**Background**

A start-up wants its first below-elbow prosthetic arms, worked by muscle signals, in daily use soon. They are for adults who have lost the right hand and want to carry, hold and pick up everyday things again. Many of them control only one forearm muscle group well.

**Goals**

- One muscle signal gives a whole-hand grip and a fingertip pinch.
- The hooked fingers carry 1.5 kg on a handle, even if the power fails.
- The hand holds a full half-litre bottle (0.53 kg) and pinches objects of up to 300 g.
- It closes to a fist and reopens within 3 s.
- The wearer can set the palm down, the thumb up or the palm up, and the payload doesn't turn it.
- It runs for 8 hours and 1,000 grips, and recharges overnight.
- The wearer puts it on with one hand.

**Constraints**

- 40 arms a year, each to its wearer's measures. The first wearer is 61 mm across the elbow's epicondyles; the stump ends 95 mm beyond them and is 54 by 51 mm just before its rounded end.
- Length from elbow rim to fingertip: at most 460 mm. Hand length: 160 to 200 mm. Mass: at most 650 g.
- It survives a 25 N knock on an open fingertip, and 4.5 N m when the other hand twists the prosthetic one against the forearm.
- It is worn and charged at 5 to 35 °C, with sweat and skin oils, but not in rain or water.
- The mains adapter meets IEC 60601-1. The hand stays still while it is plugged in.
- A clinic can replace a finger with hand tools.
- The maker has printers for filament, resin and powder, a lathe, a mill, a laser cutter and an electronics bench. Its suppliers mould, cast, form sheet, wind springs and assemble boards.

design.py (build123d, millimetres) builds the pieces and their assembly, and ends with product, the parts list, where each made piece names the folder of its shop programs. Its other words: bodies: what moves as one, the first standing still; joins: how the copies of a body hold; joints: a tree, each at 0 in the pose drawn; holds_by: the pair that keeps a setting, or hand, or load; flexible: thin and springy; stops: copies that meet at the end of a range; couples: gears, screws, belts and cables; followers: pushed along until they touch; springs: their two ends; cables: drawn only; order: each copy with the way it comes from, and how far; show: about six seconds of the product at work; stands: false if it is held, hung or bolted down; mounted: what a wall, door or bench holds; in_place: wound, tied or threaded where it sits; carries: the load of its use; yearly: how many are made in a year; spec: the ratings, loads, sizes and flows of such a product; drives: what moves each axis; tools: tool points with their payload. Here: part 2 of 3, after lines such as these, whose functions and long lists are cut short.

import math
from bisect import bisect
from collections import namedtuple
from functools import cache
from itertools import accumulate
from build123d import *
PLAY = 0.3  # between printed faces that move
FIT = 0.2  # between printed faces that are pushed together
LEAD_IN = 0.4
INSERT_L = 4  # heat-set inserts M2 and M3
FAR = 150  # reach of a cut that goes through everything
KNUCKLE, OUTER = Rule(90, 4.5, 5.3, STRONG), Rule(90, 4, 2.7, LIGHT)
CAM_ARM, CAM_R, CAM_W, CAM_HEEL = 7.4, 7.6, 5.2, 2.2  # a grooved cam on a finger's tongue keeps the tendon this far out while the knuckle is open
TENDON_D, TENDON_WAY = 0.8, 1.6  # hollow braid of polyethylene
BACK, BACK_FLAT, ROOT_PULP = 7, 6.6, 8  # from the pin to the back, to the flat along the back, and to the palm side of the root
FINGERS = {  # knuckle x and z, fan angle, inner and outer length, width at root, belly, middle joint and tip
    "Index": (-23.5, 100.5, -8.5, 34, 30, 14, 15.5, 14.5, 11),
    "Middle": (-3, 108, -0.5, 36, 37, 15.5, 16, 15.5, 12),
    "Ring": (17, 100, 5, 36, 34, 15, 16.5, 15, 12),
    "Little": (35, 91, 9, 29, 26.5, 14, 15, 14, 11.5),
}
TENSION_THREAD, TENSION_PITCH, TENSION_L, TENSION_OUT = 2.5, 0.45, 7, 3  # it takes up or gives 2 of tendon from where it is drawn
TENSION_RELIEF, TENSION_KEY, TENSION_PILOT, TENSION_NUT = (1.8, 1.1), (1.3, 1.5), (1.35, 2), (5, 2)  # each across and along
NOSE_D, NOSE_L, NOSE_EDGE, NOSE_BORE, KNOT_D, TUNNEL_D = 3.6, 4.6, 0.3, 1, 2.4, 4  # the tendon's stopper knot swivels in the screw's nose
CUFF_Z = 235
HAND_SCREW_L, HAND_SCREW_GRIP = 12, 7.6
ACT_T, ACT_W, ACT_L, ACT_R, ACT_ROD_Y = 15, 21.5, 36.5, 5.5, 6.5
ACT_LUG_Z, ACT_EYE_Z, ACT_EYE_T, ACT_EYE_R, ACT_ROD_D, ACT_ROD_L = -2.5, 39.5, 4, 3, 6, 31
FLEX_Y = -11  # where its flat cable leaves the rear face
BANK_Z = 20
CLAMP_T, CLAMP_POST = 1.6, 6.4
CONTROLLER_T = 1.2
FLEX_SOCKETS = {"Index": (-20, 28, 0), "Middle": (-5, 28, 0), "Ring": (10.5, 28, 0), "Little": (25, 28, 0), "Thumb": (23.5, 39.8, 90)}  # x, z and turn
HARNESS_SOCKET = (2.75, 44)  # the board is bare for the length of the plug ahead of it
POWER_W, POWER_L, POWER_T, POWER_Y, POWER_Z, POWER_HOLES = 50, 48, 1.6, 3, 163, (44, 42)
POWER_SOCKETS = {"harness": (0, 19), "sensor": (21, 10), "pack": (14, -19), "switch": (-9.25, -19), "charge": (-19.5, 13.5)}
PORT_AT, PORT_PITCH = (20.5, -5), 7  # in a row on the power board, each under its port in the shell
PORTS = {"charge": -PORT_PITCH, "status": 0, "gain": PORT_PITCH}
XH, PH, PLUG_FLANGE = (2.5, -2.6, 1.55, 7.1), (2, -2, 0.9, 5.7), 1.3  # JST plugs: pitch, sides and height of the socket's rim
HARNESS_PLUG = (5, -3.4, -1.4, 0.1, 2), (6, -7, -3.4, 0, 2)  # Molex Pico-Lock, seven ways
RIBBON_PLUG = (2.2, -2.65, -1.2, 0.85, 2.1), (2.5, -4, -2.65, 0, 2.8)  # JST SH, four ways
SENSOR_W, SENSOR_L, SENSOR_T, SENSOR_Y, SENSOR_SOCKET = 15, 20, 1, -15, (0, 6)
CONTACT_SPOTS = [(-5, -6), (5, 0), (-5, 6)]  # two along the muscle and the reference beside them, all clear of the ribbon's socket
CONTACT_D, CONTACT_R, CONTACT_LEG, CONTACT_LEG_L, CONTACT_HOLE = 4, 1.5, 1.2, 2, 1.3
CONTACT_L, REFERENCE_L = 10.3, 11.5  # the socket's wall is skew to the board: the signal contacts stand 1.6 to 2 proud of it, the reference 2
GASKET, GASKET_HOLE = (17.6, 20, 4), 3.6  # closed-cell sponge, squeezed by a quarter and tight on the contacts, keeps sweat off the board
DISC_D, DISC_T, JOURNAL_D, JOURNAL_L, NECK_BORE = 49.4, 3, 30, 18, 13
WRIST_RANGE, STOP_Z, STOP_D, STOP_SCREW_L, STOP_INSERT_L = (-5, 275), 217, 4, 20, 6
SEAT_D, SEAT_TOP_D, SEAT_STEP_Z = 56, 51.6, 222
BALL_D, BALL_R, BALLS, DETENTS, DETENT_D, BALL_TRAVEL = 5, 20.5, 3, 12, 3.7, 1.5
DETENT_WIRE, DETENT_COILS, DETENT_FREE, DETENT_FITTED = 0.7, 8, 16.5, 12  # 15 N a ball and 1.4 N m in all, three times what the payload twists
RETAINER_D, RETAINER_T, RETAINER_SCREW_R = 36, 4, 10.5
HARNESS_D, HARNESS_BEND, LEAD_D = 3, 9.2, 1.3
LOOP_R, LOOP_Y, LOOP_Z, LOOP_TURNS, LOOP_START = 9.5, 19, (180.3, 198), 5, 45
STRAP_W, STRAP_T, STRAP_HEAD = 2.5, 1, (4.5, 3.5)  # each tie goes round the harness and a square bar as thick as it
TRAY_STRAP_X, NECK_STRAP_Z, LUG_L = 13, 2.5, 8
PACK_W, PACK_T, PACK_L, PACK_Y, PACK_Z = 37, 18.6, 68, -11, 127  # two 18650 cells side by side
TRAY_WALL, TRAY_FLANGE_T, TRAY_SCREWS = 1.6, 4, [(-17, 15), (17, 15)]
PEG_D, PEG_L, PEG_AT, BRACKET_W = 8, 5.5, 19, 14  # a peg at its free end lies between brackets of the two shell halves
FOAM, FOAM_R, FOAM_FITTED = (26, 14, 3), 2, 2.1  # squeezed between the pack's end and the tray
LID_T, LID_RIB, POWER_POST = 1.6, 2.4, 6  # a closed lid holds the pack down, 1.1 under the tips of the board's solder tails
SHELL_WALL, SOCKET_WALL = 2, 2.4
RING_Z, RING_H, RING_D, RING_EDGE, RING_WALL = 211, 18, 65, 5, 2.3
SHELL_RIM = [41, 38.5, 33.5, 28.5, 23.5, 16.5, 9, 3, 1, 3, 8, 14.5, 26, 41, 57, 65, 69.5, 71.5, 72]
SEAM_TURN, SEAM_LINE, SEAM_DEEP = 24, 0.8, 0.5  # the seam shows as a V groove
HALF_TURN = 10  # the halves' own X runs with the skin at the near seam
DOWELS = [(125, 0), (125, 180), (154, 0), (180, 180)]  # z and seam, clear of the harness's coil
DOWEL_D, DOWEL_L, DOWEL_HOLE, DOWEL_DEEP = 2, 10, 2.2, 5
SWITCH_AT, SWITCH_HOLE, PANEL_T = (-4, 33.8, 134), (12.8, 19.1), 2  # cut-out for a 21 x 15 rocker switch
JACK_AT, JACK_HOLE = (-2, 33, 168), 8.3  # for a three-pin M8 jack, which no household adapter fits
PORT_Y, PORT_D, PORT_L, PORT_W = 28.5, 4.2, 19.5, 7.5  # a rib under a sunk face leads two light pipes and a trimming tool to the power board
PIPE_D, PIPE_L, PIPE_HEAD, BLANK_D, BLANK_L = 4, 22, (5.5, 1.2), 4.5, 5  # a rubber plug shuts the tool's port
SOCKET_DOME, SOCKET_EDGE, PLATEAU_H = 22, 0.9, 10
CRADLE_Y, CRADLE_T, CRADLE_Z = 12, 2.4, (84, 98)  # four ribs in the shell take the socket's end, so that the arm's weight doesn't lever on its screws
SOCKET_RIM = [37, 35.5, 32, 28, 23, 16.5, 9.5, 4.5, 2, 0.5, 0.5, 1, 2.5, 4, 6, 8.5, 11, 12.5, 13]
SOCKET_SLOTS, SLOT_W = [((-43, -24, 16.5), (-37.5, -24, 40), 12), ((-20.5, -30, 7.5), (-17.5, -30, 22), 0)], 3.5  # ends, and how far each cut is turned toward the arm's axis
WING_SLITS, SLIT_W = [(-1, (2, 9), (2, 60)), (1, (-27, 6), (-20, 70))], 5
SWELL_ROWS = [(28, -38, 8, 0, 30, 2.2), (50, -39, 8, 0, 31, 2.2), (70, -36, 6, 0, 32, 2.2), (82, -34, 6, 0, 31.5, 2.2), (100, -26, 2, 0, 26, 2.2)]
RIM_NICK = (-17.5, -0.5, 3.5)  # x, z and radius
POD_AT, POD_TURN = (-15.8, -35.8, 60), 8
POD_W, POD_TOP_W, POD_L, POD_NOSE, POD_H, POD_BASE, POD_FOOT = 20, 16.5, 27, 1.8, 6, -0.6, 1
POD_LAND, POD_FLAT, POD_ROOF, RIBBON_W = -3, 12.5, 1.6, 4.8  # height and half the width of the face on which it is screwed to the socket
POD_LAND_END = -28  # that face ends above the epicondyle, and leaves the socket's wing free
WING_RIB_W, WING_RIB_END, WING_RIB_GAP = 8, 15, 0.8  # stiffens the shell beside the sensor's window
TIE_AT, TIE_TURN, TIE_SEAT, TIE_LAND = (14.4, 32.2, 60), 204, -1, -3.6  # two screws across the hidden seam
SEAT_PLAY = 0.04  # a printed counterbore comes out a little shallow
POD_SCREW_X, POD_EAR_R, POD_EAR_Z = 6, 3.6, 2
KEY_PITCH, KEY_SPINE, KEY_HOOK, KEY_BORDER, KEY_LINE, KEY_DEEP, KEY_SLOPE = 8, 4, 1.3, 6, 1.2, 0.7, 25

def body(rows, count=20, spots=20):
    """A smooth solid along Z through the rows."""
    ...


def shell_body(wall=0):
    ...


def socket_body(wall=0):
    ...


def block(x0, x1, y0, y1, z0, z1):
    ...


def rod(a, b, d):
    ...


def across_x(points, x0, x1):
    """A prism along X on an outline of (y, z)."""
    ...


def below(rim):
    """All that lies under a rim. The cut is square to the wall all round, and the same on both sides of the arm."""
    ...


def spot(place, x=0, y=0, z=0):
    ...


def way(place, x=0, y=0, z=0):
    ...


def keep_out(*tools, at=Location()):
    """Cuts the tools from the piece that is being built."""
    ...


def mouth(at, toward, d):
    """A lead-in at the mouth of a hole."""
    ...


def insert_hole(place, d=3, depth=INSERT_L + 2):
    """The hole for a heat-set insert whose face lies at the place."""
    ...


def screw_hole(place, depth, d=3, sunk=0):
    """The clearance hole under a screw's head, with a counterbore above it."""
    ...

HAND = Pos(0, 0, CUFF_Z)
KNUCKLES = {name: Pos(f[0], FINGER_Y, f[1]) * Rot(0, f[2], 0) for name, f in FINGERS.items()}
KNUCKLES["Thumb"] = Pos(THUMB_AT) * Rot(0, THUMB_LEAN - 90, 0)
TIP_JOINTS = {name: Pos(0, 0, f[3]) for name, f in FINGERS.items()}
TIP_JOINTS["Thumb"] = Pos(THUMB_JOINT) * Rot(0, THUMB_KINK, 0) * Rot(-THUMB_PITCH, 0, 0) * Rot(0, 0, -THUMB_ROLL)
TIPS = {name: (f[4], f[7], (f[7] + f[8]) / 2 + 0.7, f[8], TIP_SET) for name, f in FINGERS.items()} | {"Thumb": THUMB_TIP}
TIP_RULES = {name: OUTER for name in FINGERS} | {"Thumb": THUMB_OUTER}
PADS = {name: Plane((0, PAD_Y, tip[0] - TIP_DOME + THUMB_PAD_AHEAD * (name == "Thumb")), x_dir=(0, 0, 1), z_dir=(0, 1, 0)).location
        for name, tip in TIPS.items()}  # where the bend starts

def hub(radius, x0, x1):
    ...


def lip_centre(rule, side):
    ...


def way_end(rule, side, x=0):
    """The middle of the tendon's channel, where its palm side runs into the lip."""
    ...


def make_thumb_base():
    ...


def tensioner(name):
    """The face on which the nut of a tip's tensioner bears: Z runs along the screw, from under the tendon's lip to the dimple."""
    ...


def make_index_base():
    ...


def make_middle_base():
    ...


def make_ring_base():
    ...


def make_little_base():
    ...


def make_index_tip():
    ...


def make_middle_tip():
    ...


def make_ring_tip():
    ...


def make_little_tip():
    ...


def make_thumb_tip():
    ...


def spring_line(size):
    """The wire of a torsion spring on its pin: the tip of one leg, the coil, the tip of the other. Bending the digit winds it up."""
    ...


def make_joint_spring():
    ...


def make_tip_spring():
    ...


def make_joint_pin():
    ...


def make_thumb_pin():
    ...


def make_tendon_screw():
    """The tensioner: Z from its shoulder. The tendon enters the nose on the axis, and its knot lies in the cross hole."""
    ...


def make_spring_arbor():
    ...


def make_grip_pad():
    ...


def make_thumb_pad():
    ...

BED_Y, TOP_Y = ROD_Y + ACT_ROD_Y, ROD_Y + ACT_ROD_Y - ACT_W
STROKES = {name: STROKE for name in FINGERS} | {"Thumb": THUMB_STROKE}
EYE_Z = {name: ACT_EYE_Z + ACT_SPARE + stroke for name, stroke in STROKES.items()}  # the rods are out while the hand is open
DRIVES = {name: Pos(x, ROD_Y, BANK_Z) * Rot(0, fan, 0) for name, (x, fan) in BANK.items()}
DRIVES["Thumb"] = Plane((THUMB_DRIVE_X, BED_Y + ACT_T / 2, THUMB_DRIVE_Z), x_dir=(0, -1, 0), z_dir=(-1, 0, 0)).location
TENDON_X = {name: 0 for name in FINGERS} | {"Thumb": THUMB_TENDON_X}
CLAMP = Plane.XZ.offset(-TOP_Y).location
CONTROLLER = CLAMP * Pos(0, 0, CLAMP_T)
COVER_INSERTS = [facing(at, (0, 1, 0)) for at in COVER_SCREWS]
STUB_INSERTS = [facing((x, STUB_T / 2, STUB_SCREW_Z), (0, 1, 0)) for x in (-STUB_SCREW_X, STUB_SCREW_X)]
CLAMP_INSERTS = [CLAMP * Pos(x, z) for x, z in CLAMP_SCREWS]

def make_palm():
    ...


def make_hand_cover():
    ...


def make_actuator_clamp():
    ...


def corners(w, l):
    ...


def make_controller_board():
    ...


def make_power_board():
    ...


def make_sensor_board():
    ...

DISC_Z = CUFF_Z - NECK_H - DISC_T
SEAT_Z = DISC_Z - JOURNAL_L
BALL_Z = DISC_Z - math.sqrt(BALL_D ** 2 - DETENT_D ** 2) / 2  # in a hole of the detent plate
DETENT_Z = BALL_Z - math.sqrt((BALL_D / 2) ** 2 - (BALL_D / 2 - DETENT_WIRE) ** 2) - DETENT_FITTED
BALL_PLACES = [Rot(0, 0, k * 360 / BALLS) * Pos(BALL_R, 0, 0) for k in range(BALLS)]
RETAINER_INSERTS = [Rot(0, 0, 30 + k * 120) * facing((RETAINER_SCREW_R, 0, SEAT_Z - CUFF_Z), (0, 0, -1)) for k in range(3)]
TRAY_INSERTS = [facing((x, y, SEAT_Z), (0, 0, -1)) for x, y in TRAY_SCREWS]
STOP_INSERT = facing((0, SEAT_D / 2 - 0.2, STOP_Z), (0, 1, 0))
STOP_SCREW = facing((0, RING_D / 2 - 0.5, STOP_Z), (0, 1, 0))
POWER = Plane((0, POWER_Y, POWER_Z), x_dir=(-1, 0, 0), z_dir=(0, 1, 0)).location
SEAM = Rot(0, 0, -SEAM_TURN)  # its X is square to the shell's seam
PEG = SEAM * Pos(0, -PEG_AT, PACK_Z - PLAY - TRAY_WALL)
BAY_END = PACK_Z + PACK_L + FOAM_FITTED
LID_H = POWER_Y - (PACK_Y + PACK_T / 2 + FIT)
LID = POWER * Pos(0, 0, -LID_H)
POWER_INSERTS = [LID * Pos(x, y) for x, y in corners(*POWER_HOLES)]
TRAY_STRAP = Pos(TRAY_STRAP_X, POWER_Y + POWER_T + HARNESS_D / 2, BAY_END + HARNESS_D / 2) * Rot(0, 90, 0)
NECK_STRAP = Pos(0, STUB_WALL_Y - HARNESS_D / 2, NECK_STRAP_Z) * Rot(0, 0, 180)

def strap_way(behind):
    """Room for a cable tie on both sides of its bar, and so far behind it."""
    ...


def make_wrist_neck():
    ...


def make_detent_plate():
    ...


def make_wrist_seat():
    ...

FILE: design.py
def make_wrist_retainer():
    with BuildPart() as part:
        Cylinder(RETAINER_D / 2, RETAINER_T, align=(Align.CENTER, Align.CENTER, Align.MIN))
        Hole(NECK_BORE / 2)
        chamfer(part.edges().filter_by(GeomType.CIRCLE), LEAD_IN)
        with Locations([(place.position.X, place.position.Y) for place in RETAINER_INSERTS]):
            Hole(1.7)
    return part.part


def make_detent_spring():
    with BuildPart() as part:
        Cylinder(BALL_D / 2, DETENT_FITTED, align=(Align.CENTER, Align.CENTER, Align.MIN))
        Hole(BALL_D / 2 - DETENT_WIRE)
    return part.part


def make_gold_ring():
    outer, inner, hole, top = RING_D / 2, RING_D / 2 - RING_WALL, DISC_D / 2 + PLAY, RING_Z + RING_H
    with BuildPart() as part:
        with BuildSketch(Plane.XZ) as profile:
            Polygon((inner, RING_Z), (outer, RING_Z), (outer, top), (hole, top), (hole, DISC_Z), (inner, DISC_Z), align=None)
            fillet(profile.vertices().group_by(Axis.Y)[-1].sort_by(Axis.X)[-1], RING_EDGE)
            chamfer(profile.vertices().group_by(Axis.Y)[0], LEAD_IN)
        revolve(axis=Axis.Z)
        screw_hole(STOP_SCREW, 4, STOP_D, sunk=2)
    return part.part


def make_battery_tray():
    flange_z, floor_y, rim_y = SEAT_Z - TRAY_FLANGE_T, PACK_Y - PACK_T / 2 - TRAY_WALL, PACK_Y + PACK_T / 2
    with BuildPart() as part:
        for extra, z0, z1, mode in ((TRAY_WALL, PACK_Z - PLAY - TRAY_WALL, flange_z, Mode.ADD), (0, PACK_Z, BAY_END, Mode.SUBTRACT),
                                    (0, BAY_END + HARNESS_D, flange_z, Mode.SUBTRACT)):
            with BuildSketch(Plane.XY.offset(z0)):
                with Locations((0, PACK_Y - PACK_T / 2 - extra)):
                    RectangleRounded(PACK_W + 2 * (PLAY + extra), 40, PACK_T / 2 + extra, align=(Align.CENTER, Align.MIN))
            extrude(amount=z1 - z0, mode=mode)
        keep_out(block(-30, 30, rim_y, 40, 0, flange_z), block(-17.5, -10.5, PACK_Y, 0, PACK_Z - 5, PACK_Z))  # notch for the pack's lead
        add(PEG * rod((0, 0, 1), (0, 0, -PEG_L), PEG_D))
        chamfer(part.faces().sort_by(Axis.Z)[0].edges(), LEAD_IN)
        with BuildSketch(Plane.XY.offset(flange_z)):
            Circle(SEAT_TOP_D / 2 - FIT)
            with Locations((0, floor_y)):
                Rectangle(60, 42, align=(Align.CENTER, Align.MIN), mode=Mode.INTERSECT)
            Circle(RETAINER_D / 2 + 0.6, mode=Mode.SUBTRACT)
            with Locations((0, 20)):
                Rectangle(25, 20, mode=Mode.SUBTRACT)
            with Locations(TRAY_SCREWS):
                Circle(1.7, mode=Mode.SUBTRACT)
        extrude(amount=TRAY_FLANGE_T)
        for place in POWER_INSERTS:
            add(place * block(-POWER_POST / 2, POWER_POST / 2, -POWER_POST / 2, POWER_POST / 2, PACK_Y - LID.position.Y, 0))
            insert_hole(place, 2)
        add(TRAY_STRAP * block(-HARNESS_D / 2, HARNESS_D / 2, rim_y - TRAY_STRAP.position.Y, -HARNESS_D / 2, -LUG_L / 2, LUG_L / 2))  # lug for the harness
        keep_out(strap_way(STRAP_T + 2 * PLAY), at=TRAY_STRAP)
    return part.part


def make_battery_lid():
    """Shuts the pack in, and carries the power board on a rib and two posts at each end. Air passes between the two."""
    with BuildPart() as part:
        with BuildSketch():
            RectangleRounded(POWER_W, POWER_L, 1)
            with Locations(corners(*POWER_HOLES)):
                Circle(1.2, mode=Mode.SUBTRACT)
        extrude(amount=LID_H)
        with BuildSketch(Plane.XY.offset(LID_T)):
            RectangleRounded(POWER_W - 2 * POWER_POST, POWER_L - 2 * LID_RIB, 1)
            Rectangle(POWER_W, POWER_L - 2 * POWER_POST)
        extrude(amount=LID_H, mode=Mode.SUBTRACT)
        chamfer(part.faces().sort_by(Axis.Z)[0].outer_wire().edges(), LEAD_IN)
    return part.part


def make_foam_pad():
    with BuildPart() as part:
        with BuildSketch():
            RectangleRounded(FOAM[0], FOAM[1], FOAM_R)
        extrude(amount=FOAM[2])
    return part.part


# Forearm

HALF = Rot(0, 0, -HALF_TURN)
POD = Pos(POD_AT) * Rot(0, 0, -POD_TURN) * Plane.XZ.location
TIE = Pos(TIE_AT) * Rot(0, 0, -TIE_TURN) * Plane.XZ.location
SCREW_PAIR = [Pos(x, 0, 0) for x in (-POD_SCREW_X, POD_SCREW_X)]
CONTACTS = [Pos(x, SENSOR_Y + y) for x, y in CONTACT_SPOTS]
SWITCH = Plane(SWITCH_AT, x_dir=(0, 0, 1), z_dir=(0, 1, 0)).location
JACK = Plane(JACK_AT, x_dir=(0, 0, 1), z_dir=(0, 1, 0)).location
PORT_FACE = POWER * Pos(*PORT_AT, PORT_Y - POWER_Y)
PORT_PLACES = {name: PORT_FACE * Pos(0, along) for name, along in PORTS.items()}


def on_seam(z, turn, wall=0):
    """A place on the shell's skin, or so far under it, at one of the two seams: Y points outward, X is square to the seam."""
    place = Pos(0, 0, z) * SEAM * Rot(0, 0, turn)
    hits = shell_body(wall).find_intersection_points(Axis(place.position, way(place, y=1)))
    return place * Pos(0, max((p - place.position).dot(way(place, y=1)) for p, _ in hits), 0)


@cache
def dowel_places():
    return [on_seam(z, turn) * Pos(0, -DOWEL_DEEP, 0) for z, turn in DOWELS]


def seam_vee(turn, wall, out, top):
    """The chamfers of both halves along a seam, which together make a V; out is 1 on the outer face and -1 on the inner."""
    vee = Wire.make_polygon([(0, -out * SEAM_DEEP), (-2 * SEAM_LINE, 3 * out * SEAM_DEEP), (2 * SEAM_LINE, 3 * out * SEAM_DEEP)])
    return Solid.make_loft([Pos(0, 0, 1) * on_seam(k * (top + 2.5) / 30 - 3, turn, wall) * vee for k in range(31)])


def pod_outline(grow=0):
    with BuildSketch() as outline:
        with Locations((0, (POD_NOSE - POD_L) / 2)):
            RectangleRounded(POD_W + 2 * grow, POD_L + POD_NOSE + 2 * grow, 2)
        with Locations(SCREW_PAIR):
            Circle(POD_EAR_R + grow)
    return outline.sketch.faces()[0]


def cradle_rib(side, y):
    """A rib that follows the socket's side and runs out into the shell's wall at 45 degrees."""
    (z0, z1), faces = CRADLE_Z, []
    for edge in (y - CRADLE_T / 2, y + CRADLE_T / 2):
        skin = [(max(side * p.X for p, _ in socket_body().find_intersection_points(Axis((0, edge, z), (1, 0, 0)))) + FIT, z) for z in (z0, (z0 + z1) / 2, z1)]
        outline = [*skin, (skin[-1][0] + 20, z1 + 20), (skin[0][0] + 20, z0 - 10)]
        faces.append(Wire.make_polygon([(side * x, edge, z) for x, z in outline]))
    return Solid.make_loft(faces, ruled=True)


@cache
def whole_shell():
    spigot, collar, rib = RING_D / 2 - RING_WALL - FIT, SEAT_D / 2 + FIT, SEAT_TOP_D / 2 + FIT
    bosses = [place * block(-7, 7, -3, 12, -3, 3) for place in dowel_places()]
    bosses += [PEG * block(-BRACKET_W / 2, BRACKET_W / 2, -RING_D / 2, 0, -PEG_L, -FIT).fuse(rod((0, 0, -PEG_L), (0, 0, -FIT), BRACKET_W))]
    side, end = PORT_W / 2, PORT_PITCH + PORT_W / 2
    bosses += [PORT_FACE * across_x([(-end, 0), (-end, -PORT_L), (end, -PORT_L), (end + PORT_L + 5, 5)], -side, PORT_L)]
    lands = [POD * block(-POD_FLAT, POD_FLAT, POD_LAND_END, 5, POD_LAND, 5), TIE * block(-9.5, 9.5, -5, 5, TIE_LAND, 5),
             SWITCH * block(-13, 13, -9.5, 9.5, -PANEL_T, 5), JACK * rod((0, 0, -PANEL_T), (0, 0, 5), 17),
             PORT_FACE * block(-side - PANEL_T, side + PANEL_T, -end - PANEL_T, end + PANEL_T, -PANEL_T, 5)]
    cradle = [cradle_rib(x, y) for x in (-1, 1) for y in (-CRADLE_Y, CRADLE_Y)]
    wing_rib = (POD * block(-POD_FLAT - WING_RIB_W, -POD_FLAT, POD_LAND_END, WING_RIB_END, -15, 5)).cut(socket_body(-WING_RIB_GAP))
    room = (shell_body(SHELL_WALL) & block(-FAR, FAR, -FAR, FAR, -3, SEAT_Z - 8)).cut(*bosses, *lands, *cradle, wing_rib)
    with BuildPart() as part:
        add(shell_body())
        add(rod((0, 0, RING_Z - 1), (0, 0, DISC_Z - FIT), 2 * spigot))
        chamfer(part.faces().sort_by(Axis.Z)[-1].edges(), LEAD_IN)
        keep_out(room, block(-FAR, FAR, -FAR, FAR, -FAR, -1), below(SHELL_RIM))
        for turn in (0, 180):
            keep_out(seam_vee(turn, 0, 1, RING_Z), seam_vee(turn, SHELL_WALL, -1, SEAT_Z - 10).cut(*bosses, *lands))
        with BuildSketch(Plane.XZ):  # the groove in which the wrist seat is trapped
            Polygon((0, SEAT_Z - 9), (collar + 1, SEAT_Z - 9), (collar + 1, SEAT_Z - 6), (rib, SEAT_Z - 2.5), (rib, SEAT_Z), (collar, SEAT_Z),
                    (collar, SEAT_STEP_Z + FIT), (rib, SEAT_STEP_Z + FIT), (rib, DISC_Z), (0, DISC_Z), align=None)
        revolve(axis=Axis.Z, mode=Mode.SUBTRACT)
        keep_out(Solid.extrude(pod_outline(FIT).moved(Pos(0, 0, POD_BASE)), (0, 0, 5)), block(-RIBBON_W / 2, RIBBON_W / 2, -6, 1.4, -5, 1), at=POD)
        keep_out(block(0, POD_W / 2, -POD_AT[2] - 5, 5, -5, POD_LAND), at=POD)  # way of the socket's plateau
        with BuildSketch(Plane(POD * Pos(0, SENSOR_Y))):  # window for the gasket
            RectangleRounded(GASKET[0] + 2 * FIT, GASKET[1] + 2 * FIT, FOAM_R + FIT)
        extrude(amount=5, both=True, mode=Mode.SUBTRACT)
        keep_out(rod((0, 0, 0), (0, 0, -PEG_L - 1), PEG_D + FIT), mouth((0, 0, -FIT), (0, 0, -1), PEG_D + FIT), at=PEG)
        for place in SCREW_PAIR:
            screw_hole(POD * place, 4)
            screw_hole(TIE * place * Pos(0, 0, TIE_SEAT - SEAT_PLAY), 4, sunk=3)
        keep_out(block(-SWITCH_HOLE[1] / 2, SWITCH_HOLE[1] / 2, -SWITCH_HOLE[0] / 2, SWITCH_HOLE[0] / 2, -4, 1), block(-11, 11, -8, 8, 0, 5), at=SWITCH)
        keep_out(rod((0, 0, -4), (0, 0, 1), JACK_HOLE), rod((0, 0, 0), (0, 0, 5), 11), at=JACK)
        with BuildSketch(Plane(PORT_FACE)):
            SlotCenterToCenter(2 * PORT_PITCH, PORT_W, rotation=90)
        extrude(amount=5, mode=Mode.SUBTRACT)
        for place in PORT_PLACES.values():
            keep_out(rod((0, 0, 1), (0, 0, -PORT_L - 1), PORT_D), mouth((0, 0, 0), (0, 0, -1), PORT_D), at=place)
            with BuildSketch(Plane(place).offset(-PANEL_T)):  # a pointed roof, under which the printer lays no support
                Rectangle(PORT_D / 2, PORT_D / 2, rotation=45, align=Align.MAX)
            extrude(amount=-PORT_L, mode=Mode.SUBTRACT)
        screw_hole(STOP_SCREW, 6, STOP_D)
        for place in dowel_places():
            keep_out(hub(DOWEL_HOLE / 2, -DOWEL_L / 2 - 0.5, DOWEL_L / 2 + 0.5), at=place)
    return part.part


def shell_half(side):
    """One half of the shell; side is -1 for the thumb's side, 1 for the little finger's."""
    with BuildPart() as part:
        add(HALF.inverse() * whole_shell())
        keep_out(block(*sorted((0, -side * FAR)), -FAR, FAR, -20, 2 * FAR), at=HALF.inverse() * SEAM)
        keep_out(*(mouth(spot(place), way(SEAM, x=side), DOWEL_HOLE) for place in dowel_places()), at=HALF.inverse())
    return part.part


def make_thumb_side_shell():
    return shell_half(-1)


def make_finger_side_shell():
    return shell_half(1)


def plateau(place, y0, y1, half, land):
    """A flat with sloping sides that stands out from the socket's wall."""
    rims = [Wire.make_polygon([(x, (y0 + y1) / 2 + y, land - depth) for x, y in corners(2 * half + depth, y1 - y0 + depth)]) for depth in (0, PLATEAU_H)]
    return place * Solid.make_loft(rims, ruled=True)


def make_socket():
    """Its inside is one smooth face: the inserts lie in plateaus outside the wall, on which the shell is screwed down."""
    with BuildPart() as part:
        add(socket_body())
        add(body(SWELL_ROWS, 12))
        add([plateau(POD, SENSOR_Y - SENSOR_L / 2 - 1, 4, 9.5, POD_LAND), plateau(TIE, -4, 4, 9, TIE_LAND)])
        keep_out(socket_body(SOCKET_WALL))
        for place, land in ((POD, POD_LAND), (TIE, TIE_LAND)):
            for screw in SCREW_PAIR:
                insert_hole(place * screw * Pos(0, 0, land), depth=INSERT_L + 0.1)
        keep_out(block(-RIBBON_W / 2, RIBBON_W / 2, -3, 25, POD_LAND - 1.2, 0), at=POD)  # way of the ribbon
        for place in CONTACTS:
            keep_out(rod((0, 0, 0), (0, 0, -CONTACT_L - 1), CONTACT_D + PLAY), at=POD * place)
        for a, b, turn in SOCKET_SLOTS:  # slots that let the rim give
            along = Plane((Vector(a) + b) / 2, x_dir=Vector(b) - a, z_dir=(0, 1, 0))
            with BuildSketch(Plane(along.location * Rot(-turn, 0, 0))):
                SlotCenterToCenter(math.dist(a, b), SLOT_W)
            extrude(amount=10, both=True, mode=Mode.SUBTRACT)
        keep_out(below(SOCKET_RIM))
        fillet([edge for edge in part.edges(Select.NEW) if edge.length > 2 * SOCKET_WALL], SOCKET_EDGE)  # the rim bears on the skin
        for side, throat, end in WING_SLITS:
            with BuildSketch(Plane.XZ) as slit:
                SlotCenterPoint(throat, end, SLIT_W)
                with Locations(Pos(throat) * Pos(0, SLIT_W)):  # its mouth flares, so that the rim has no sharp corner
                    RegularPolygon(2 * SLIT_W, 3, rotation=90, align=(Align.CENTER, Align.MAX))
                fillet(slit.vertices().sort_by_distance(throat)[:2], SLIT_W)
            extrude(amount=-side * FAR, mode=Mode.SUBTRACT)
        x, z, radius = RIM_NICK
        keep_out(rod((x, 0, z), (x, -FAR, z), 2 * radius))
    return part.part

def make_sensor_cover():
    board = (SENSOR_Y - SENSOR_L / 2 - FIT, SENSOR_Y + SENSOR_L / 2 + FIT)
    top_end = -POD_EAR_R + PLAY
    with BuildPart() as part:
        for z, width, radius in ((POD_BASE, POD_W, 2), (POD_BASE + POD_FOOT, POD_W, 2), (POD_H, POD_TOP_W, 1.5)):
            with BuildSketch(Plane.XY.offset(z)):
                with Locations((0, (POD_NOSE - POD_L) / 2)):
                    RectangleRounded(width, POD_L + POD_NOSE, radius)
        loft(ruled=True)
        keep_out(across_x([(top_end, POD_H), (POD_NOSE, POD_EAR_Z), (POD_NOSE + 1, POD_EAR_Z), (POD_NOSE + 1, POD_H + 1), (top_end, POD_H + 1)], -15, 15))
        keep_out(*(block(*sorted((x, 2 * x)), top_end + PLAY, POD_NOSE + 1, POD_EAR_Z, POD_H) for x in (-POD_SCREW_X, POD_SCREW_X)))
        for place in SCREW_PAIR:
            add(place * rod((0, 0, POD_BASE), (0, 0, POD_EAR_Z), 2 * POD_EAR_R))
            screw_hole(place * Pos(0, 0, POD_EAR_Z), 4, sunk=POD_H)
        keep_out(block(-SENSOR_W / 2 - FIT, SENSOR_W / 2 + FIT, *board, -1, SENSOR_T),  # its step holds the board's edges down
                 block(-SENSOR_W / 2 + 0.7, SENSOR_W / 2 - 0.7, *board, 0, POD_H - POD_ROOF),
                 across_x([(-6, -1), (0.4, -1), (0.4, 1), (-3, 3.4), (-6, 3.4)], -RIBBON_W / 2 + 0.3, RIBBON_W / 2 - 0.3))
        middle, run = (top_end - POD_L) / 2, POD_L + top_end - 2
        lines = [(x, 0, KEY_LINE, run) for x in (KEY_SPINE, KEY_BORDER)]  # Greek key: half of its grooves, as x, y, width and length
        for k in (-1, 0, 1):
            lines += [((KEY_SPINE - KEY_HOOK) / 2, (k + 0.25) * KEY_PITCH, KEY_SPINE + KEY_HOOK + KEY_LINE, KEY_LINE),
                      (-KEY_HOOK, (k + 0.125) * KEY_PITCH, KEY_LINE, KEY_PITCH / 4 + KEY_LINE)]
        for turn in (0, 180):
            for x, y, w, l in lines:
                with BuildSketch(Plane(Pos(0, middle, POD_H) * Rot(0, 0, turn) * Pos(x, y))):
                    Rectangle(w, l)
                extrude(amount=-KEY_DEEP, taper=KEY_SLOPE, mode=Mode.SUBTRACT)
    return part.part


def make_sensor_gasket():
    with BuildPart() as part:
        with BuildSketch():
            RectangleRounded(GASKET[0], GASKET[1], FOAM_R)
            with Locations(CONTACT_SPOTS):
                Circle(GASKET_HOLE / 2, mode=Mode.SUBTRACT)
        extrude(amount=GASKET[2])
    return part.part


def contact_pin(length):
    with BuildPart() as part:
        Cylinder(CONTACT_D / 2, length, align=(Align.CENTER, Align.CENTER, Align.MIN))
        fillet(part.edges().sort_by(Axis.Z)[-1], CONTACT_R)
        Cylinder(CONTACT_LEG / 2, CONTACT_LEG_L, align=(Align.CENTER, Align.CENTER, Align.MAX))  # its leg stands out of the board, to be soldered
    return part.part


def make_skin_contact():
    return contact_pin(CONTACT_L)


def make_reference_contact():
    return contact_pin(REFERENCE_L)


# Bought parts

def make_button_screw(length, d=3):
    """ISO 7380, M3 or M4."""
    rim, crown, key = (0.95 * d, d / 12), (0.43 * d, 0.55 * d), {3: 2, 4: 2.5}[d]
    with BuildPart() as part:
        with BuildSketch(Plane.XZ):
            with BuildLine():
                Polyline(crown, (0, crown[1]), (0, -length), (0.38 * d, -length), (d / 2, 0.12 * d - length), (d / 2, 0), (rim[0], 0), rim)
                RadiusArc(rim, crown, -1.07 * d)
            make_face()
        revolve(axis=Axis.Z)
        with BuildSketch(Plane.XY.offset(crown[1])):
            RegularPolygon(key / 2, 6, major_radius=False)
        extrude(amount=-0.37 * d, mode=Mode.SUBTRACT)
    return part.part


def make_board_screw(length):
    """ISO 7045 M2."""
    with BuildPart() as part:
        Cylinder(2, 1.6, align=(Align.CENTER, Align.CENTER, Align.MIN))
        fillet(part.edges().sort_by(Axis.Z)[-1], 0.8)
        Cylinder(1, length, align=(Align.CENTER, Align.CENTER, Align.MAX))
        chamfer(part.edges().sort_by(Axis.Z)[0], 0.24)
        with BuildSketch(Plane.XY.offset(1.6)):
            Rectangle(2, 0.5)
            Rectangle(0.5, 2)
        extrude(amount=-1, mode=Mode.SUBTRACT)
    return part.part


def make_insert(d, length=INSERT_L):
    with BuildPart() as part:
        Cylinder((d + 1) / 2, length, align=(Align.CENTER, Align.CENTER, Align.MAX))
        Hole(d / 2)
    return part.part


def make_nut(d, flats, height):
    with BuildPart() as part:
        with BuildSketch():
            RegularPolygon(flats / 2, 6, major_radius=False)
        extrude(amount=height)
        Hole(d / 2)
    return part.part


def make_dowel():
    with BuildPart() as part:
        Cylinder(DOWEL_D / 2, DOWEL_L, align=(Align.CENTER, Align.CENTER, Align.MIN))
        chamfer(part.edges().filter_by(GeomType.CIRCLE), 0.2)
    return part.part


def make_ball():
    with BuildPart() as part:
        Sphere(BALL_D / 2)
    return part.part


def add_eye(z, toward):
    add(hub(ACT_EYE_R, -ACT_EYE_T / 2, ACT_EYE_T / 2).moved(Pos(0, 0, z)))
    add(block(-ACT_EYE_T / 2, ACT_EYE_T / 2, -ACT_EYE_R + 0.8, ACT_EYE_R - 0.8, *sorted((z, z + toward * (ACT_EYE_R + 0.5)))))
    keep_out(hub(1.55, -ACT_EYE_T, ACT_EYE_T).moved(Pos(0, 0, z)))


def make_actuator_case():
    with BuildPart() as part:
        with BuildSketch():
            with Locations((0, ACT_ROD_Y - ACT_W / 2)):
                RectangleRounded(ACT_T, ACT_W, ACT_R)
        extrude(amount=ACT_L)
        chamfer(part.edges().filter_by(Axis.Z, reverse=True), 0.6)
        add_eye(ACT_LUG_Z, 1)
        keep_out(rod((0, 0, ACT_L - ACT_ROD_L - 1), (0, 0, ACT_L), ACT_ROD_D + 0.1))
    return part.part


def make_actuator_rod():
    with BuildPart() as part:
        add(rod((0, 0, -ACT_EYE_R - ACT_ROD_L), (0, 0, -ACT_EYE_R), ACT_ROD_D))
        add_eye(0, -1)
    return part.part


def make_battery_pack():
    with BuildPart() as part:
        with BuildSketch():
            SlotOverall(PACK_W, PACK_T)
        extrude(amount=PACK_L)
        fillet(part.edges().filter_by(Axis.Z, reverse=True), 1)
    return part.part


def make_switch():
    with BuildPart() as part:
        add(block(-10.5, 10.5, -7.5, 7.5, 0, 2))
        add(block(-9.5, 9.5, -6.35, 6.35, -11, 0))
        with BuildSketch(Plane.XZ):
            Polygon((-8.3, 2), (8.3, 2), (8.3, 5), (0, 3.1), (-8.3, 3.1), align=None)
        extrude(amount=5, both=True)
        with BuildSketch(Plane.XZ):  # its catches
            Polygon((9, -PANEL_T - 5), (9.5, -PANEL_T - 5), (10, -PANEL_T), (9, -PANEL_T), align=None)
            mirror(about=Plane.YZ)
        extrude(amount=2, both=True)
        for x in (-3.5, 3.5):
            add(block(x - 0.4, x + 0.4, -2.4, 2.4, -17, -11))
    return part.part


def make_jack():
    with BuildPart() as part:
        add(rod((0, 0, 0), (0, 0, 2), 10))
        add(rod((0, 0, 8), (0, 0, -8), 8))  # the adapter's plug screws on outside, the nut inside
        add(rod((0, 0, -8), (0, 0, -13), 6.5))
        keep_out(rod((0, 0, 8), (0, 0, 1), 5.7))
        for x, y in ((-1.2, -0.8), (1.2, -0.8), (0, 1.2)):
            add(rod((x, y, 0), (x, y, 7), 1))
    return part.part


def make_cable_tie():
    """Drawn shut round the harness, which lies along Z, and its bar."""
    r, (head, high) = HARNESS_D / 2, STRAP_HEAD
    with BuildPart() as part:
        with BuildSketch():
            for grow, mode in ((STRAP_T, Mode.ADD), (0, Mode.SUBTRACT)):
                Circle(r + grow, mode=mode)
                Rectangle(2 * (r + grow), 3 * r + grow, align=(Align.CENTER, Align.MAX), mode=mode)
        extrude(amount=STRAP_W / 2, both=True)
        fillet(part.edges().filter_by(Axis.Z).group_by(Axis.Y)[0], STRAP_T)
        add(block(-head / 2, head / 2, r + FIT, r + FIT + high, -head / 2, head / 2))
    return part.part


def headed_stem(d, length):
    """A stem that points to -Z, under a low round head."""
    with BuildPart() as part:
        Cylinder(PIPE_HEAD[0] / 2, PIPE_HEAD[1], align=(Align.CENTER, Align.CENTER, Align.MIN))
        fillet(part.edges().sort_by(Axis.Z)[-1], PIPE_HEAD[1] - LEAD_IN)
        Cylinder(d / 2, length, align=(Align.CENTER, Align.CENTER, Align.MAX))
        chamfer(part.edges().sort_by(Axis.Z)[0], PLAY)
    return part.part


def make_light_pipe():
    return headed_stem(PIPE_D, PIPE_L)


def make_blanking_plug():
    return headed_stem(BLANK_D, BLANK_L)


def make_upright_plug(ways, pitch, y0, y1, rim):
    """A crimp housing of the JST XH or PH kind, as it sits in its socket: Z from the board, the contacts along X and off centre, which keys it."""
    half = (ways - 1) * pitch / 2 + pitch - 0.85
    with BuildPart() as part:
        add(block(-half, half, y0, y1, 0.85, rim))
        chamfer(part.faces().sort_by(Axis.Z)[0].edges(), 0.3)
        add(block(-half - 0.7, half + 0.7, y0 - 0.6, y1 + 0.6, rim, rim + PLUG_FLANGE))
        with BuildSketch(), GridLocations(pitch, 0, ways, 1):
            Circle(0.7)
        extrude(amount=rim + PLUG_FLANGE, mode=Mode.SUBTRACT)
    return part.part


def make_flat_plug(tongue, grip):
    """A crimp housing that lies on the board and enters its socket along +Y: half width, y0, y1, z0 and z1 of its two steps."""
    with BuildPart() as part:
        add(block(-tongue[0], tongue[0], *tongue[1:]))
        chamfer(part.faces().sort_by(Axis.Y)[-1].edges(), 0.3)
        add(block(-grip[0], grip[0], *grip[1:]))
    return part.part


# Where the copies lie

DIGITS = list(KNUCKLES)
ROOTS = {name: HAND * KNUCKLES[name] for name in DIGITS}
ENDS = {name: ROOTS[name] * TIP_JOINTS[name] for name in DIGITS}
CASES = {name: HAND * DRIVES[name] for name in DIGITS}
EYES = {name: CASES[name] * Pos(0, 0, EYE_Z[name]) for name in DIGITS}
NUTS = {name: ENDS[name] * tensioner(name) for name in DIGITS}
COILS = [*ROOTS.values(), ENDS["Thumb"]]  # of the strong springs
ALONG_PIN = Rot(0, 90, 0)
PIN_SIDES = {name: -1 if name == "Index" else 1 for name in DIGITS}  # from which a digit's pins are driven
TIP_PIN_SIDES = PIN_SIDES | {"Thumb": -1}
PLUGS = {name: POWER * Pos(*POWER_SOCKETS[name], POWER_T) * Rot(0, 0, turn) for name, turn in (("pack", 0), ("switch", 0), ("charge", 0), ("harness", 180), ("sensor", 90))}
PLUGS |= {"controller": HAND * CONTROLLER * Pos(*HARNESS_SOCKET, CONTROLLER_T), "pod": POD * Pos(0, SENSOR_Y) * Pos(*SENSOR_SOCKET, SENSOR_T) * Rot(0, 0, 180)}

if __name__ == "__main__":
    spring, tip_spring, arbor, pin, dowel, pad = make_joint_spring(), make_tip_spring(), make_spring_arbor(), make_joint_pin(), make_dowel(), make_grip_pad()
    case, drive_rod, ball, detent_spring, contact = make_actuator_case(), make_actuator_rod(), make_ball(), make_detent_spring(), make_skin_contact()
    screw_6, screw_8, screw_12, board_screw = make_button_screw(6), make_button_screw(8), make_button_screw(HAND_SCREW_L), make_board_screw(8)
    lid_screw, cable_tie, light_pipe = make_board_screw(10), make_cable_tie(), make_light_pipe()
    insert_3, insert_2, tendon_screw, tendon_nut = make_insert(3), make_insert(2), make_tendon_screw(), make_nut(TENSION_THREAD, *TENSION_NUT)
    harness_plug, ribbon_plug = make_flat_plug(*HARNESS_PLUG), make_flat_plug(*RIBBON_PLUG)
    assembly = Compound(children=[
        HALF * make_thumb_side_shell(),  # Thumb side shell-1
        HALF * make_finger_side_shell(),  # Finger side shell-1
        make_socket(),  # Socket-1
        make_gold_ring(),  # Gold ring-1
        POD * make_sensor_cover(),  # Sensor cover-1
        POD * Pos(0, SENSOR_Y) * make_sensor_board(),  # Sensor board-1
        *[POD * place * Rot(180, 0, 0) * contact for place in CONTACTS[::2]],  # Skin contact
        POD * CONTACTS[1] * Rot(180, 0, 0) * make_reference_contact(),  # Reference contact-1
        POD * Pos(0, SENSOR_Y, -GASKET[2]) * make_sensor_gasket(),  # Sensor gasket-1
        *[POD * place * Pos(0, 0, POD_EAR_Z) * screw_8 for place in SCREW_PAIR],  # Sensor screw
        *[TIE * place * Pos(0, 0, TIE_SEAT) * screw_6 for place in SCREW_PAIR],  # Shell screw
        *[side * place * Pos(0, 0, land) * insert_3 for side, land in ((POD, POD_LAND), (TIE, TIE_LAND)) for place in SCREW_PAIR],  # Socket insert
        *[place * ALONG_PIN * Pos(0, 0, -DOWEL_L / 2) * dowel for place in dowel_places()],  # Shell dowel
        SWITCH * make_switch(),  # Main switch-1
        JACK * make_jack(),  # Charge jack-1
        JACK * Pos(0, 0, -PANEL_T - 4) * make_nut(8, 13, 4),  # Jack nut-1
        *[PORT_PLACES[name] * light_pipe for name in ("charge", "status")],  # Light pipe
        PORT_PLACES["gain"] * make_blanking_plug(),  # Blanking plug-1
        make_battery_tray(),  # Battery tray-1
        Pos(0, PACK_Y, PACK_Z) * make_battery_pack(),  # Battery pack-1
        Pos(0, PACK_Y, PACK_Z + PACK_L) * make_foam_pad(),  # Foam pad-1
        LID * make_battery_lid(),  # Battery lid-1
        POWER * make_power_board(),  # Power board-1
        *[place * insert_2 for place in POWER_INSERTS],  # Tray insert
        *[place * Pos(0, 0, LID_H + POWER_T) * lid_screw for place in POWER_INSERTS],  # Power board screw
        PLUGS["pack"] * make_upright_plug(3, *XH),  # Pack plug-1
        PLUGS["switch"] * make_upright_plug(2, *XH),  # Switch plug-1
        PLUGS["charge"] * make_upright_plug(3, *PH),  # Charge plug-1
        *[PLUGS[name] * harness_plug for name in ("harness", "controller")],  # Harness plug
        *[place * cable_tie for place in (TRAY_STRAP, HAND * NECK_STRAP)],  # Cable tie
        *[PLUGS[name] * ribbon_plug for name in ("sensor", "pod")],  # Ribbon plug
        *[place * Pos(0, 0, TRAY_FLANGE_T) * screw_8 for place in TRAY_INSERTS],  # Tray screw
        make_wrist_seat(),  # Wrist seat-1
        *[place * insert_3 for place in TRAY_INSERTS],  # Seat insert
        STOP_INSERT * make_insert(STOP_D, STOP_INSERT_L),  # Stop insert-1
        STOP_SCREW * make_button_screw(STOP_SCREW_L, STOP_D),  # Stop screw-1
        *[place * Pos(0, 0, DETENT_Z) * detent_spring for place in BALL_PLACES],  # Detent spring
        *[place * Pos(0, 0, BALL_Z) * ball for place in BALL_PLACES],  # Detent ball
        HAND * make_wrist_neck(),  # Wrist neck-1
        Pos(0, 0, DISC_Z) * make_detent_plate(),  # Detent plate-1
        *[HAND * place * insert_3 for place in STUB_INSERTS + RETAINER_INSERTS],  # Neck insert
        Pos(0, 0, SEAT_Z - RETAINER_T) * make_wrist_retainer(),  # Wrist retainer-1
        *[HAND * place * Pos(0, 0, RETAINER_T) * screw_8 for place in RETAINER_INSERTS],  # Retainer screw
        HAND * make_palm(),  # Palm-1
        HAND * make_hand_cover(),  # Hand cover-1
        *[HAND * place * insert_3 for place in COVER_INSERTS],  # Cover insert
        *[HAND * place * Pos(0, 0, HAND_SCREW_GRIP) * screw_12 for place in COVER_INSERTS + STUB_INSERTS],  # Palm screw
        HAND * CLAMP * make_actuator_clamp(),  # Actuator clamp-1
        HAND * CONTROLLER * make_controller_board(),  # Controller board-1
        *[HAND * place * insert_2 for place in CLAMP_INSERTS],  # Palm insert
        *[HAND * place * Pos(0, 0, CLAMP_T + CONTROLLER_T) * board_screw for place in CLAMP_INSERTS],  # Controller screw
        *[CASES[name] * case for name in FINGERS],  # Actuator case
        *[EYES[name] * drive_rod for name in FINGERS],  # Actuator rod
        CASES["Thumb"] * case,  # Thumb actuator case-1
        EYES["Thumb"] * drive_rod,  # Thumb actuator rod-1
        *[NUTS[name] * Pos(0, 0, -TENSION_OUT) * tendon_screw for name in DIGITS],  # Tendon screw
        *[NUTS[name] * Rot(0, 0, 30) * tendon_nut for name in DIGITS],  # Tendon nut
        ROOTS["Index"] * make_index_base(),  # Index base-1
        ROOTS["Middle"] * make_middle_base(),  # Middle base-1
        ROOTS["Ring"] * make_ring_base(),  # Ring base-1
        ROOTS["Little"] * make_little_base(),  # Little base-1
        ROOTS["Thumb"] * make_thumb_base(),  # Thumb base-1
        ENDS["Index"] * make_index_tip(),  # Index tip-1
        ENDS["Middle"] * make_middle_tip(),  # Middle tip-1
        ENDS["Ring"] * make_ring_tip(),  # Ring tip-1
        ENDS["Little"] * make_little_tip(),  # Little tip-1
        ENDS["Thumb"] * make_thumb_tip(),  # Thumb tip-1
        *[ROOTS[name] * Rot(0, 90 * PIN_SIDES[name], 0) * pin for name in FINGERS],  # Joint pin
        *[ENDS[name] * Rot(0, 90 * TIP_PIN_SIDES[name], 0) * pin for name in DIGITS],  # Joint pin
        ROOTS["Thumb"] * ALONG_PIN * make_thumb_pin(),  # Thumb pin-1
        *[place * spring for place in COILS],  # Joint spring
        *[place * ALONG_PIN * arbor for place in COILS],  # Spring arbor
        *[ENDS[name] * tip_spring for name in FINGERS],  # Tip spring
        *[ENDS[name] * PADS[name] * pad for name in FINGERS],  # Grip pad
        ENDS["Thumb"] * PADS["Thumb"] * make_thumb_pad(),  # Thumb pad-1
    ])


def xyz(v):
    return [round(c, 4) for c in Vector(v)]


def copies(name, last, first=1):
    return [f"{name}-{k}" for k in range(first, last + 1)]


def put(names, toward=None, travel=15):
    names = [names] if isinstance(names, str) else names
    return {"put": names} | ({} if toward is None else {"from": xyz(toward), "travel": travel})


def group(name, *steps):
    return {"group": name, "steps": list(steps)}


def printed(name, material, finish):
    return {name: {"folder": name.lower().replace(" ", "_"), "material": material, "finish": finish}}


def lead(d, finish, *points, on="forearm", at=Location()):
    """A cable on one body, through pairs of place and heading."""
    return {"d": d, "finish": finish, "through": [[on, xyz(spot(at, *p)), xyz(way(at, *q).normalized())] for p, q in points]}


WHITE, BLACK = "#f1ece8 plastic", "#1b1b1b plastic"
X, Y, Z = Vector(1, 0, 0), Vector(0, 1, 0), Vector(0, 0, 1)
Gearing = namedtuple("Gearing", "ratio rated peak speed")
# A finger's drive holds 25 N without power: the pinch is 4 N, and four fingers carry the payload even when straight (15.4 N).
# The fist shuts in 1.25 s; in the pinch the thumb stays on its stops and only the index finger moves
FINGER_GEAR, THUMB_GEAR = Gearing(63, 30, 45, 15), Gearing(100, 40, 50, 10)
PAYLOAD_KG, HANDLE_AT = 1.5, (0, BACK, 13)  # a handle lies in the crook of the outer joints
PINCH, FIST = 12.5, 12.5  # strokes at which the index pad meets that of the shut thumb, and the thumb lies over the shut fingers


def actuator(name, gear):
    bought = f"micro linear actuator PQ12, 6 V 0.55 A, {gear.ratio}:1 with lead screw and potentiometer, 20 mm stroke, {gear.peak} N"
    return {f"{name} case": {"bought": bought, "finish": "black plastic", "material": "PA6-GF30", "grams": 13.5},
            f"{name} rod": {"bought": bought, "finish": "grey plastic", "material": "PA6-GF30", "grams": 1.5}}


def tendon(name):
    """From the loop that is spliced through the rod's eye, under the lips, over the cam and the outer coil, to the knot in the tensioner's nose."""
    low, root, end, rule, x = name.lower(), ROOTS[name], ENDS[name], TIP_RULES[name], TENDON_X[name]
    points = [(f"{low} rod", spot(EYES[name], z=ACT_EYE_R / 2), EYES[name]), ("hand", spot(root, x, KNUCKLE.arm, lip_centre(KNUCKLE, -1)[1]), root),
              (f"{low} base", spot(root, *way_end(KNUCKLE, 1, x)), root), (f"{low} base", spot(end, 0, rule.arm, lip_centre(rule, -1)[1]), end),
              (f"{low} tip", spot(end, *way_end(rule, 1)), NUTS[name]), (f"{low} tip", spot(NUTS[name], z=-TENSION_OUT - NOSE_L), NUTS[name])]
    if name in FINGERS:
        points.insert(2, ("hand", spot(root, y=CAM_ARM), root))
    return {"d": TENDON_D, "finish": "white plastic", "through": [[on, xyz(at), xyz(way(along, z=1))] for on, at, along in points]}


def digit(k, name):
    """Bodies, joints, springs, tendon and steps of assembly of one digit."""
    low, base, tip, finger = name.lower(), f"{name} base-1", f"{name} tip-1", name in FINGERS
    root_pin, tip_pin, pad = f"Joint pin-{k}" if finger else "Thumb pin-1", f"Joint pin-{k + len(FINGERS)}", f"Grip pad-{k}" if finger else "Thumb pad-1"
    root_spring, tip_spring = f"Joint spring-{k}", f"Tip spring-{k}" if finger else f"Joint spring-{k + 1}"
    unit = [f"Actuator {part}-{k}" if finger else f"Thumb actuator {part}-1" for part in ("case", "rod")]
    root, end, gear = ROOTS[name], ENDS[name], FINGER_GEAR if finger else THUMB_GEAR
    hinges = ((f"{low} knuckle", KNUCKLE, "hand", f"{low} base", root, "Palm-1", base, root_spring),
              (f"{low} outer joint", TIP_RULES[name], f"{low} base", f"{low} tip", end, base, tip, tip_spring))
    coil = lambda n, place: [group(f"coil {n}", put(f"Spring arbor-{n}"), put(f"Joint spring-{n}", way(place, x=1), 6)), put(f"@coil {n}", way(place, z=-1))]
    return {
        "bodies": {f"{low} rod": [unit[1]],
                   f"{low} base": [base, tip_pin, root_spring] + ([] if finger else [f"Spring arbor-{k + 1}"]),
                   f"{low} tip": [tip, tip_spring, pad, f"Tendon screw-{k}", f"Tendon nut-{k}"]},
        "on hand": [unit[0], root_pin, f"Spring arbor-{k}"],
        "joins": [[root_pin, "Palm-1", "press"], [tip_pin, base, "press"], [pad, tip, "glue"]],
        "joints": [{"name": f"{low} drive", "type": "slide", "on": "hand", "moves": f"{low} rod", "at": xyz(EYES[name].position),
                    "axis": xyz(way(EYES[name], z=-1)), "range": [0, STROKES[name]]}]
        + [{"name": joint, "type": "hinge", "on": on, "moves": moves, "at": xyz(place.position), "axis": xyz(way(place, x=-1)), "range": [0, rule.bend]}
           for joint, rule, on, moves, place, *_ in hinges],
        "stops": [{"joint": joint, "at": at, "between": [moving, fixed]} for joint, rule, _, _, _, fixed, moving, _ in hinges for at in (0, rule.bend)],
        # The tendon sets only the length that both joints take up: their springs share it until the digit meets something, then it wraps round that.
        # A finger's knuckle leads at first, and from half shut both joints keep within a few degrees of each other
        "couples": [{"follows": joint, "drive": f"{low} drive", "ratio": rule.bend / STROKES[name], "cable": True} for joint, rule, *_ in hinges],
        "springs": [{"copy": spring, "from": [on, xyz(spot(place, *spring_line(rule.coil)[2]))], "to": [moves, xyz(spot(place, *spring_line(rule.coil)[0]))]}
                    for _, rule, on, moves, place, _, _, spring in hinges],
        "drives": [{"joint": f"{low} drive", "by": unit, "rated": gear.rated, "peak": gear.peak, "speed": gear.speed}],
        "work": [{"drive": f"{low} drive", "by": "motor", "out": f"{low} knuckle", "travel": KNUCKLE.bend, "newtons": 100, "rated": gear.rated}],
        "tools": [{"on": tip, "at": xyz(spot(end, *HANDLE_AT)), "payload_kg": PAYLOAD_KG / len(DIGITS)}],
        # With the hand shut up, a 1.3 hex key in the fingertip's dimple sets the tendon's length; low-strength threadlocker keeps the setting
        "cables": [tendon(name)],
        "steps": [group(f"{low} base", put(base), *coil(k, root)), put(f"@{low} base", way(root, z=1)), put(root_pin, way(root, x=PIN_SIDES[name]), 16 if finger else 30),
                  group(f"{low} tip", put(tip), put(pad, way(end, y=1), 8), put(f"Tendon nut-{k}", way(NUTS[name], y=-1), 12),
                        put(f"Tendon screw-{k}", way(NUTS[name], z=-1), TIPS[name][0]), *([put(tip_spring, way(end, z=-1))] if finger else coil(k + 1, end))),
                  put(f"@{low} tip", way(end, z=1)), put(tip_pin, way(end, x=TIP_PIN_SIDES[name]), 16)],
        "drive steps": [put(unit, -Y, 45)],
    }


PARTS = {name: digit(k, name) for k, name in enumerate(DIGITS, 1)}


def gathered(key, names=DIGITS):
    return [item for name in names for item in PARTS[name][key]]


def grip(**strokes):
    return {f"{name.lower()} drive": strokes.get(name.lower(), 0) for name in DIGITS}


def flex(name):
    """The flat cable, 6 wide, from a drive's rear face to its socket on the controller, which it enters with its contacts down.
    A finger's makes one plain loop. The thumb's bends along the rear face, is creased once at 45 degrees, and climbs over the little finger's drive."""
    x, z, turn = FLEX_SOCKETS[name]
    mouth_at = CONTROLLER * Pos(x, z, CONTROLLER_T + 1) * Rot(0, 0, turn) * Pos(0, -4, 0)
    start, end = spot(DRIVES[name], 0, FLEX_Y, 0), mouth_at.position
    if name in FINGERS:
        between = [(((start.X + x) / 2, (start.Y + end.Y) / 2, BANK_Z - 3), -Y), ((x, end.Y, BANK_Z + 1), Z)]
    else:
        side = start.X + 3
        between = [((side, start.Y, start.Z + 2.5), Z), ((side, start.Y - 3, z), -Y), ((side, TOP_Y + ACT_R, z), -Y)]
    return lead(0.3, "#c8801e plastic", (start, way(DRIVES[name], z=-1)), *between, (end, way(mouth_at, y=1)), on="hand", at=HAND)


def upright(name, x, kind=XH):
    """Where a wire leaves an upright plug."""
    return spot(PLUGS[name], x, 0, kind[3] + PLUG_FLANGE)


def flat(name, x, kind):
    """Where a wire leaves a plug that lies on its board."""
    return spot(PLUGS[name], x, kind[1][1], 1.5)


def bends(heading, *points):
    """Places and headings along arcs that run on from each other through the points."""
    out = [(points[0], heading)]
    for point in points[1:]:
        arc = Edge.make_tangent_arc(*out[-1], point)
        out += [(arc @ t, arc % t) for t in (0.5, 1)]
    return out


def s_bend(a, b, heading):
    return bends(heading, a, (Vector(a) + Vector(b)) / 2, b)


def core(x, colour):
    """One of the sensor ribbon's four cores, which lie side by side: under the shell, along the tray and into the power board."""
    low, start, end = POD_LAND - 0.6, flat("pod", -x, RIBBON_PLUG), flat("sensor", -x, RIBBON_PLUG)
    return lead(0.8, colour, (start - Z * 2, Z), *s_bend(start, spot(POD, x, 2.5, low), Z), (spot(POD, x, 25, low), Z),
                ((-24 + x, -20, PACK_Z), (-0.2, 0.45, 1)), ((-31 + x, 3, POWER_Z - 1), Z), (end, X), (end + X * 2, X))


def wire(colour, points):
    """A lead that starts inside an upright plug."""
    return lead(LEAD_D, f"{colour} plastic", (points[0][0] - Y * 3, Y), *points)


def service_loop():
    """From the tray's tie down to the coil, round it, and up on the wrist's axis into the neck."""
    sweep = 360 * LOOP_TURNS + 180 + math.degrees(math.asin(LOOP_R / LOOP_Y)) - LOOP_START
    rise, count = LOOP_Z[1] - LOOP_Z[0], round(sweep / 45)
    places = [Pos(0, LOOP_Y, LOOP_Z[0] + rise * k / count) * Rot(0, 0, LOOP_START + sweep * k / count) for k in range(count + 1)]
    coil = [(spot(place, LOOP_R), way(place, 0, LOOP_R * math.radians(sweep), rise)) for place in places]
    start, into, out = spot(TRAY_STRAP, z=STRAP_W), way(places[0], y=1), way(places[-1], y=1)
    side = start + Vector(HARNESS_BEND, HARNESS_D / 2, -HARNESS_BEND)
    foot = Vector(side.X, side.Y + HARNESS_D / 2, LOOP_Z[0]) + into * HARNESS_BEND
    return bends(X, start, side, foot) + coil + bends(out, Z * LOOP_Z[1] - out * LOOP_R, Z * (LOOP_Z[1] + LOOP_R))


LOW_END, TOP_END = flat("harness", 0, HARNESS_PLUG), flat("controller", 0, HARNESS_PLUG)
# It is tied with the wrist in the middle of its range: 140 degrees each way fall on the 425 between the ties, and none on the plugs
HARNESS = lead(HARNESS_D, "grey rubber", (LOW_END - Z * 3, Z), *bends(Z, LOW_END, LOW_END + (X + Z) * (TRAY_STRAP.position.Z - LOW_END.Z)), *service_loop())
HARNESS["through"] += lead(HARNESS_D, "", (spot(HAND * NECK_STRAP, z=-2 * STRAP_W), Z),
                           *s_bend(spot(HAND * NECK_STRAP, z=STRAP_W / 2), (TOP_END.X, TOP_END.Y - 2 * PLAY, CUFF_Z + BANK_Z + HARNESS_D), Z),
                           (TOP_END, Z), (TOP_END + Z * 3, Z), on="hand")["through"]
RIBBON = [core(1.5 - k, f"{colour} plastic") for k, colour in enumerate(("red", "black", "grey", "white"))]
WIRES = [wire(colour, [(top := upright("pack", x), Y), ((top.X, 21, PACK_Z + 9), -Z), ((top.X, -2, PACK_Z - 6), -Y), ((top.X, PACK_Y + 3, PACK_Z), Z)])
         for x, colour in ((-2.5, "red"), (0, "black"), (2.5, "white"))]
WIRES += [wire("red", bends(Y, upright("switch", side * 1.25), spot(SWITCH, side * 3.5, 2.4, -16))) for side in (-1, 1)]
WIRES += [wire(colour, s_bend(upright("charge", side * PH[0], PH), spot(JACK, 0, -side * PH[0], -13), Y)) for side, colour in ((-1, "red"), (0, "black"), (1, "white"))]

product = {
    "name": "Low-cost myoelectric prosthetic arm",
    "yearly": 40,
    "pieces": {
        **printed("Thumb side shell", "PLA", BLACK), **printed("Finger side shell", "PLA", BLACK), **printed("Socket", "PA12", "white plastic"),
        **printed("Gold ring", "PLA", "#d99a14 plastic"), **printed("Sensor cover", "PLA", BLACK), **printed("Battery tray", "PETG", "grey plastic"),
        **printed("Wrist seat", "PETG", "grey plastic"), **printed("Wrist neck", "PETG", "#0e0e0e plastic"), **printed("Wrist retainer", "PETG", "grey plastic"),
        **printed("Palm", "PLA", WHITE), **printed("Hand cover", "PLA", BLACK), **printed("Actuator clamp", "PETG", "grey plastic"),
        **printed("Battery lid", "PETG", "grey plastic"),
        **{key: piece for name in DIGITS for part in ("base", "tip") for key, piece in printed(f"{name} {part}", "PLA", WHITE).items()},
        "Joint spring": {"folder": "joint_spring", "material": "stainless spring steel 301", "finish": "stainless steel", "flexible": True},
        "Tip spring": {"folder": "tip_spring", "material": "stainless spring steel 301", "finish": "stainless steel", "flexible": True},
        "Detent plate": {"folder": "detent_plate", "material": "stainless spring steel 301", "finish": "stainless steel"},
        "Tendon screw": {"folder": "tendon_screw", "material": "stainless steel 303", "finish": "stainless steel"},
        "Detent spring": {"folder": "detent_spring", "material": "stainless steel 304", "finish": "stainless steel"},
        "Joint pin": {"folder": "joint_pin", "material": "stainless steel 303", "finish": "stainless steel"},
        "Thumb pin": {"folder": "thumb_pin", "material": "stainless steel 303", "finish": "stainless steel"},
        "Spring arbor": {"folder": "spring_arbor", "material": "acetal (POM)", "finish": "white plastic"},
        "Grip pad": {"folder": "grip_pad", "material": "rubber NBR", "finish": WHITE},
        "Thumb pad": {"folder": "thumb_pad", "material": "rubber NBR", "finish": WHITE},
        "Sensor gasket": {"folder": "sensor_gasket", "material": "foam", "finish": "dark grey foam"},
        "Foam pad": {"folder": "foam_pad", "material": "foam", "finish": "dark grey foam"},

        "Skin contact": {"folder": "skin_contact", "material": "stainless steel 316", "finish": "gold"},
        "Reference contact": {"folder": "reference_contact", "material": "stainless steel 316", "finish": "gold"},
        "Controller board": {"folder": "controller_board", "material": "FR4", "finish": "green plastic"},
        "Power board": {"folder": "power_board", "material": "FR4", "finish": "green plastic"},
        "Sensor board": {"folder": "sensor_board", "material": "FR4", "finish": "green plastic"},
        **actuator("Actuator", FINGER_GEAR), **actuator("Thumb actuator", THUMB_GEAR),
        "Battery pack": {"bought": "Li-ion battery pack 2S 18650, 7.4 V 2600 mAh, with protection and thermistor", "finish": "blue plastic", "material": "PVC", "grams": 98},
        "Main switch": {"bought": "SWITCH rocker"},
        "Charge jack": {"bought": "M8 circular panel connector, 3 pins, keyed", "finish": "stainless steel", "material": "brass", "grams": 5},
        "Jack nut": {"bought": "ISO4035 M8x1"},
        "Light pipe": {"bought": f"panel light pipe {PIPE_D} x {PIPE_L}", "finish": "clear", "material": "PC", "grams": 0.4},
        "Blanking plug": {"bought": "rubber blanking plug for a 4 mm hole", "finish": "black rubber", "material": "rubber EPDM", "grams": 0.1},
        "Cable tie": {"bought": f"nylon cable tie {STRAP_W} x 100", "finish": "white plastic", "material": "PA6", "grams": 0.1},
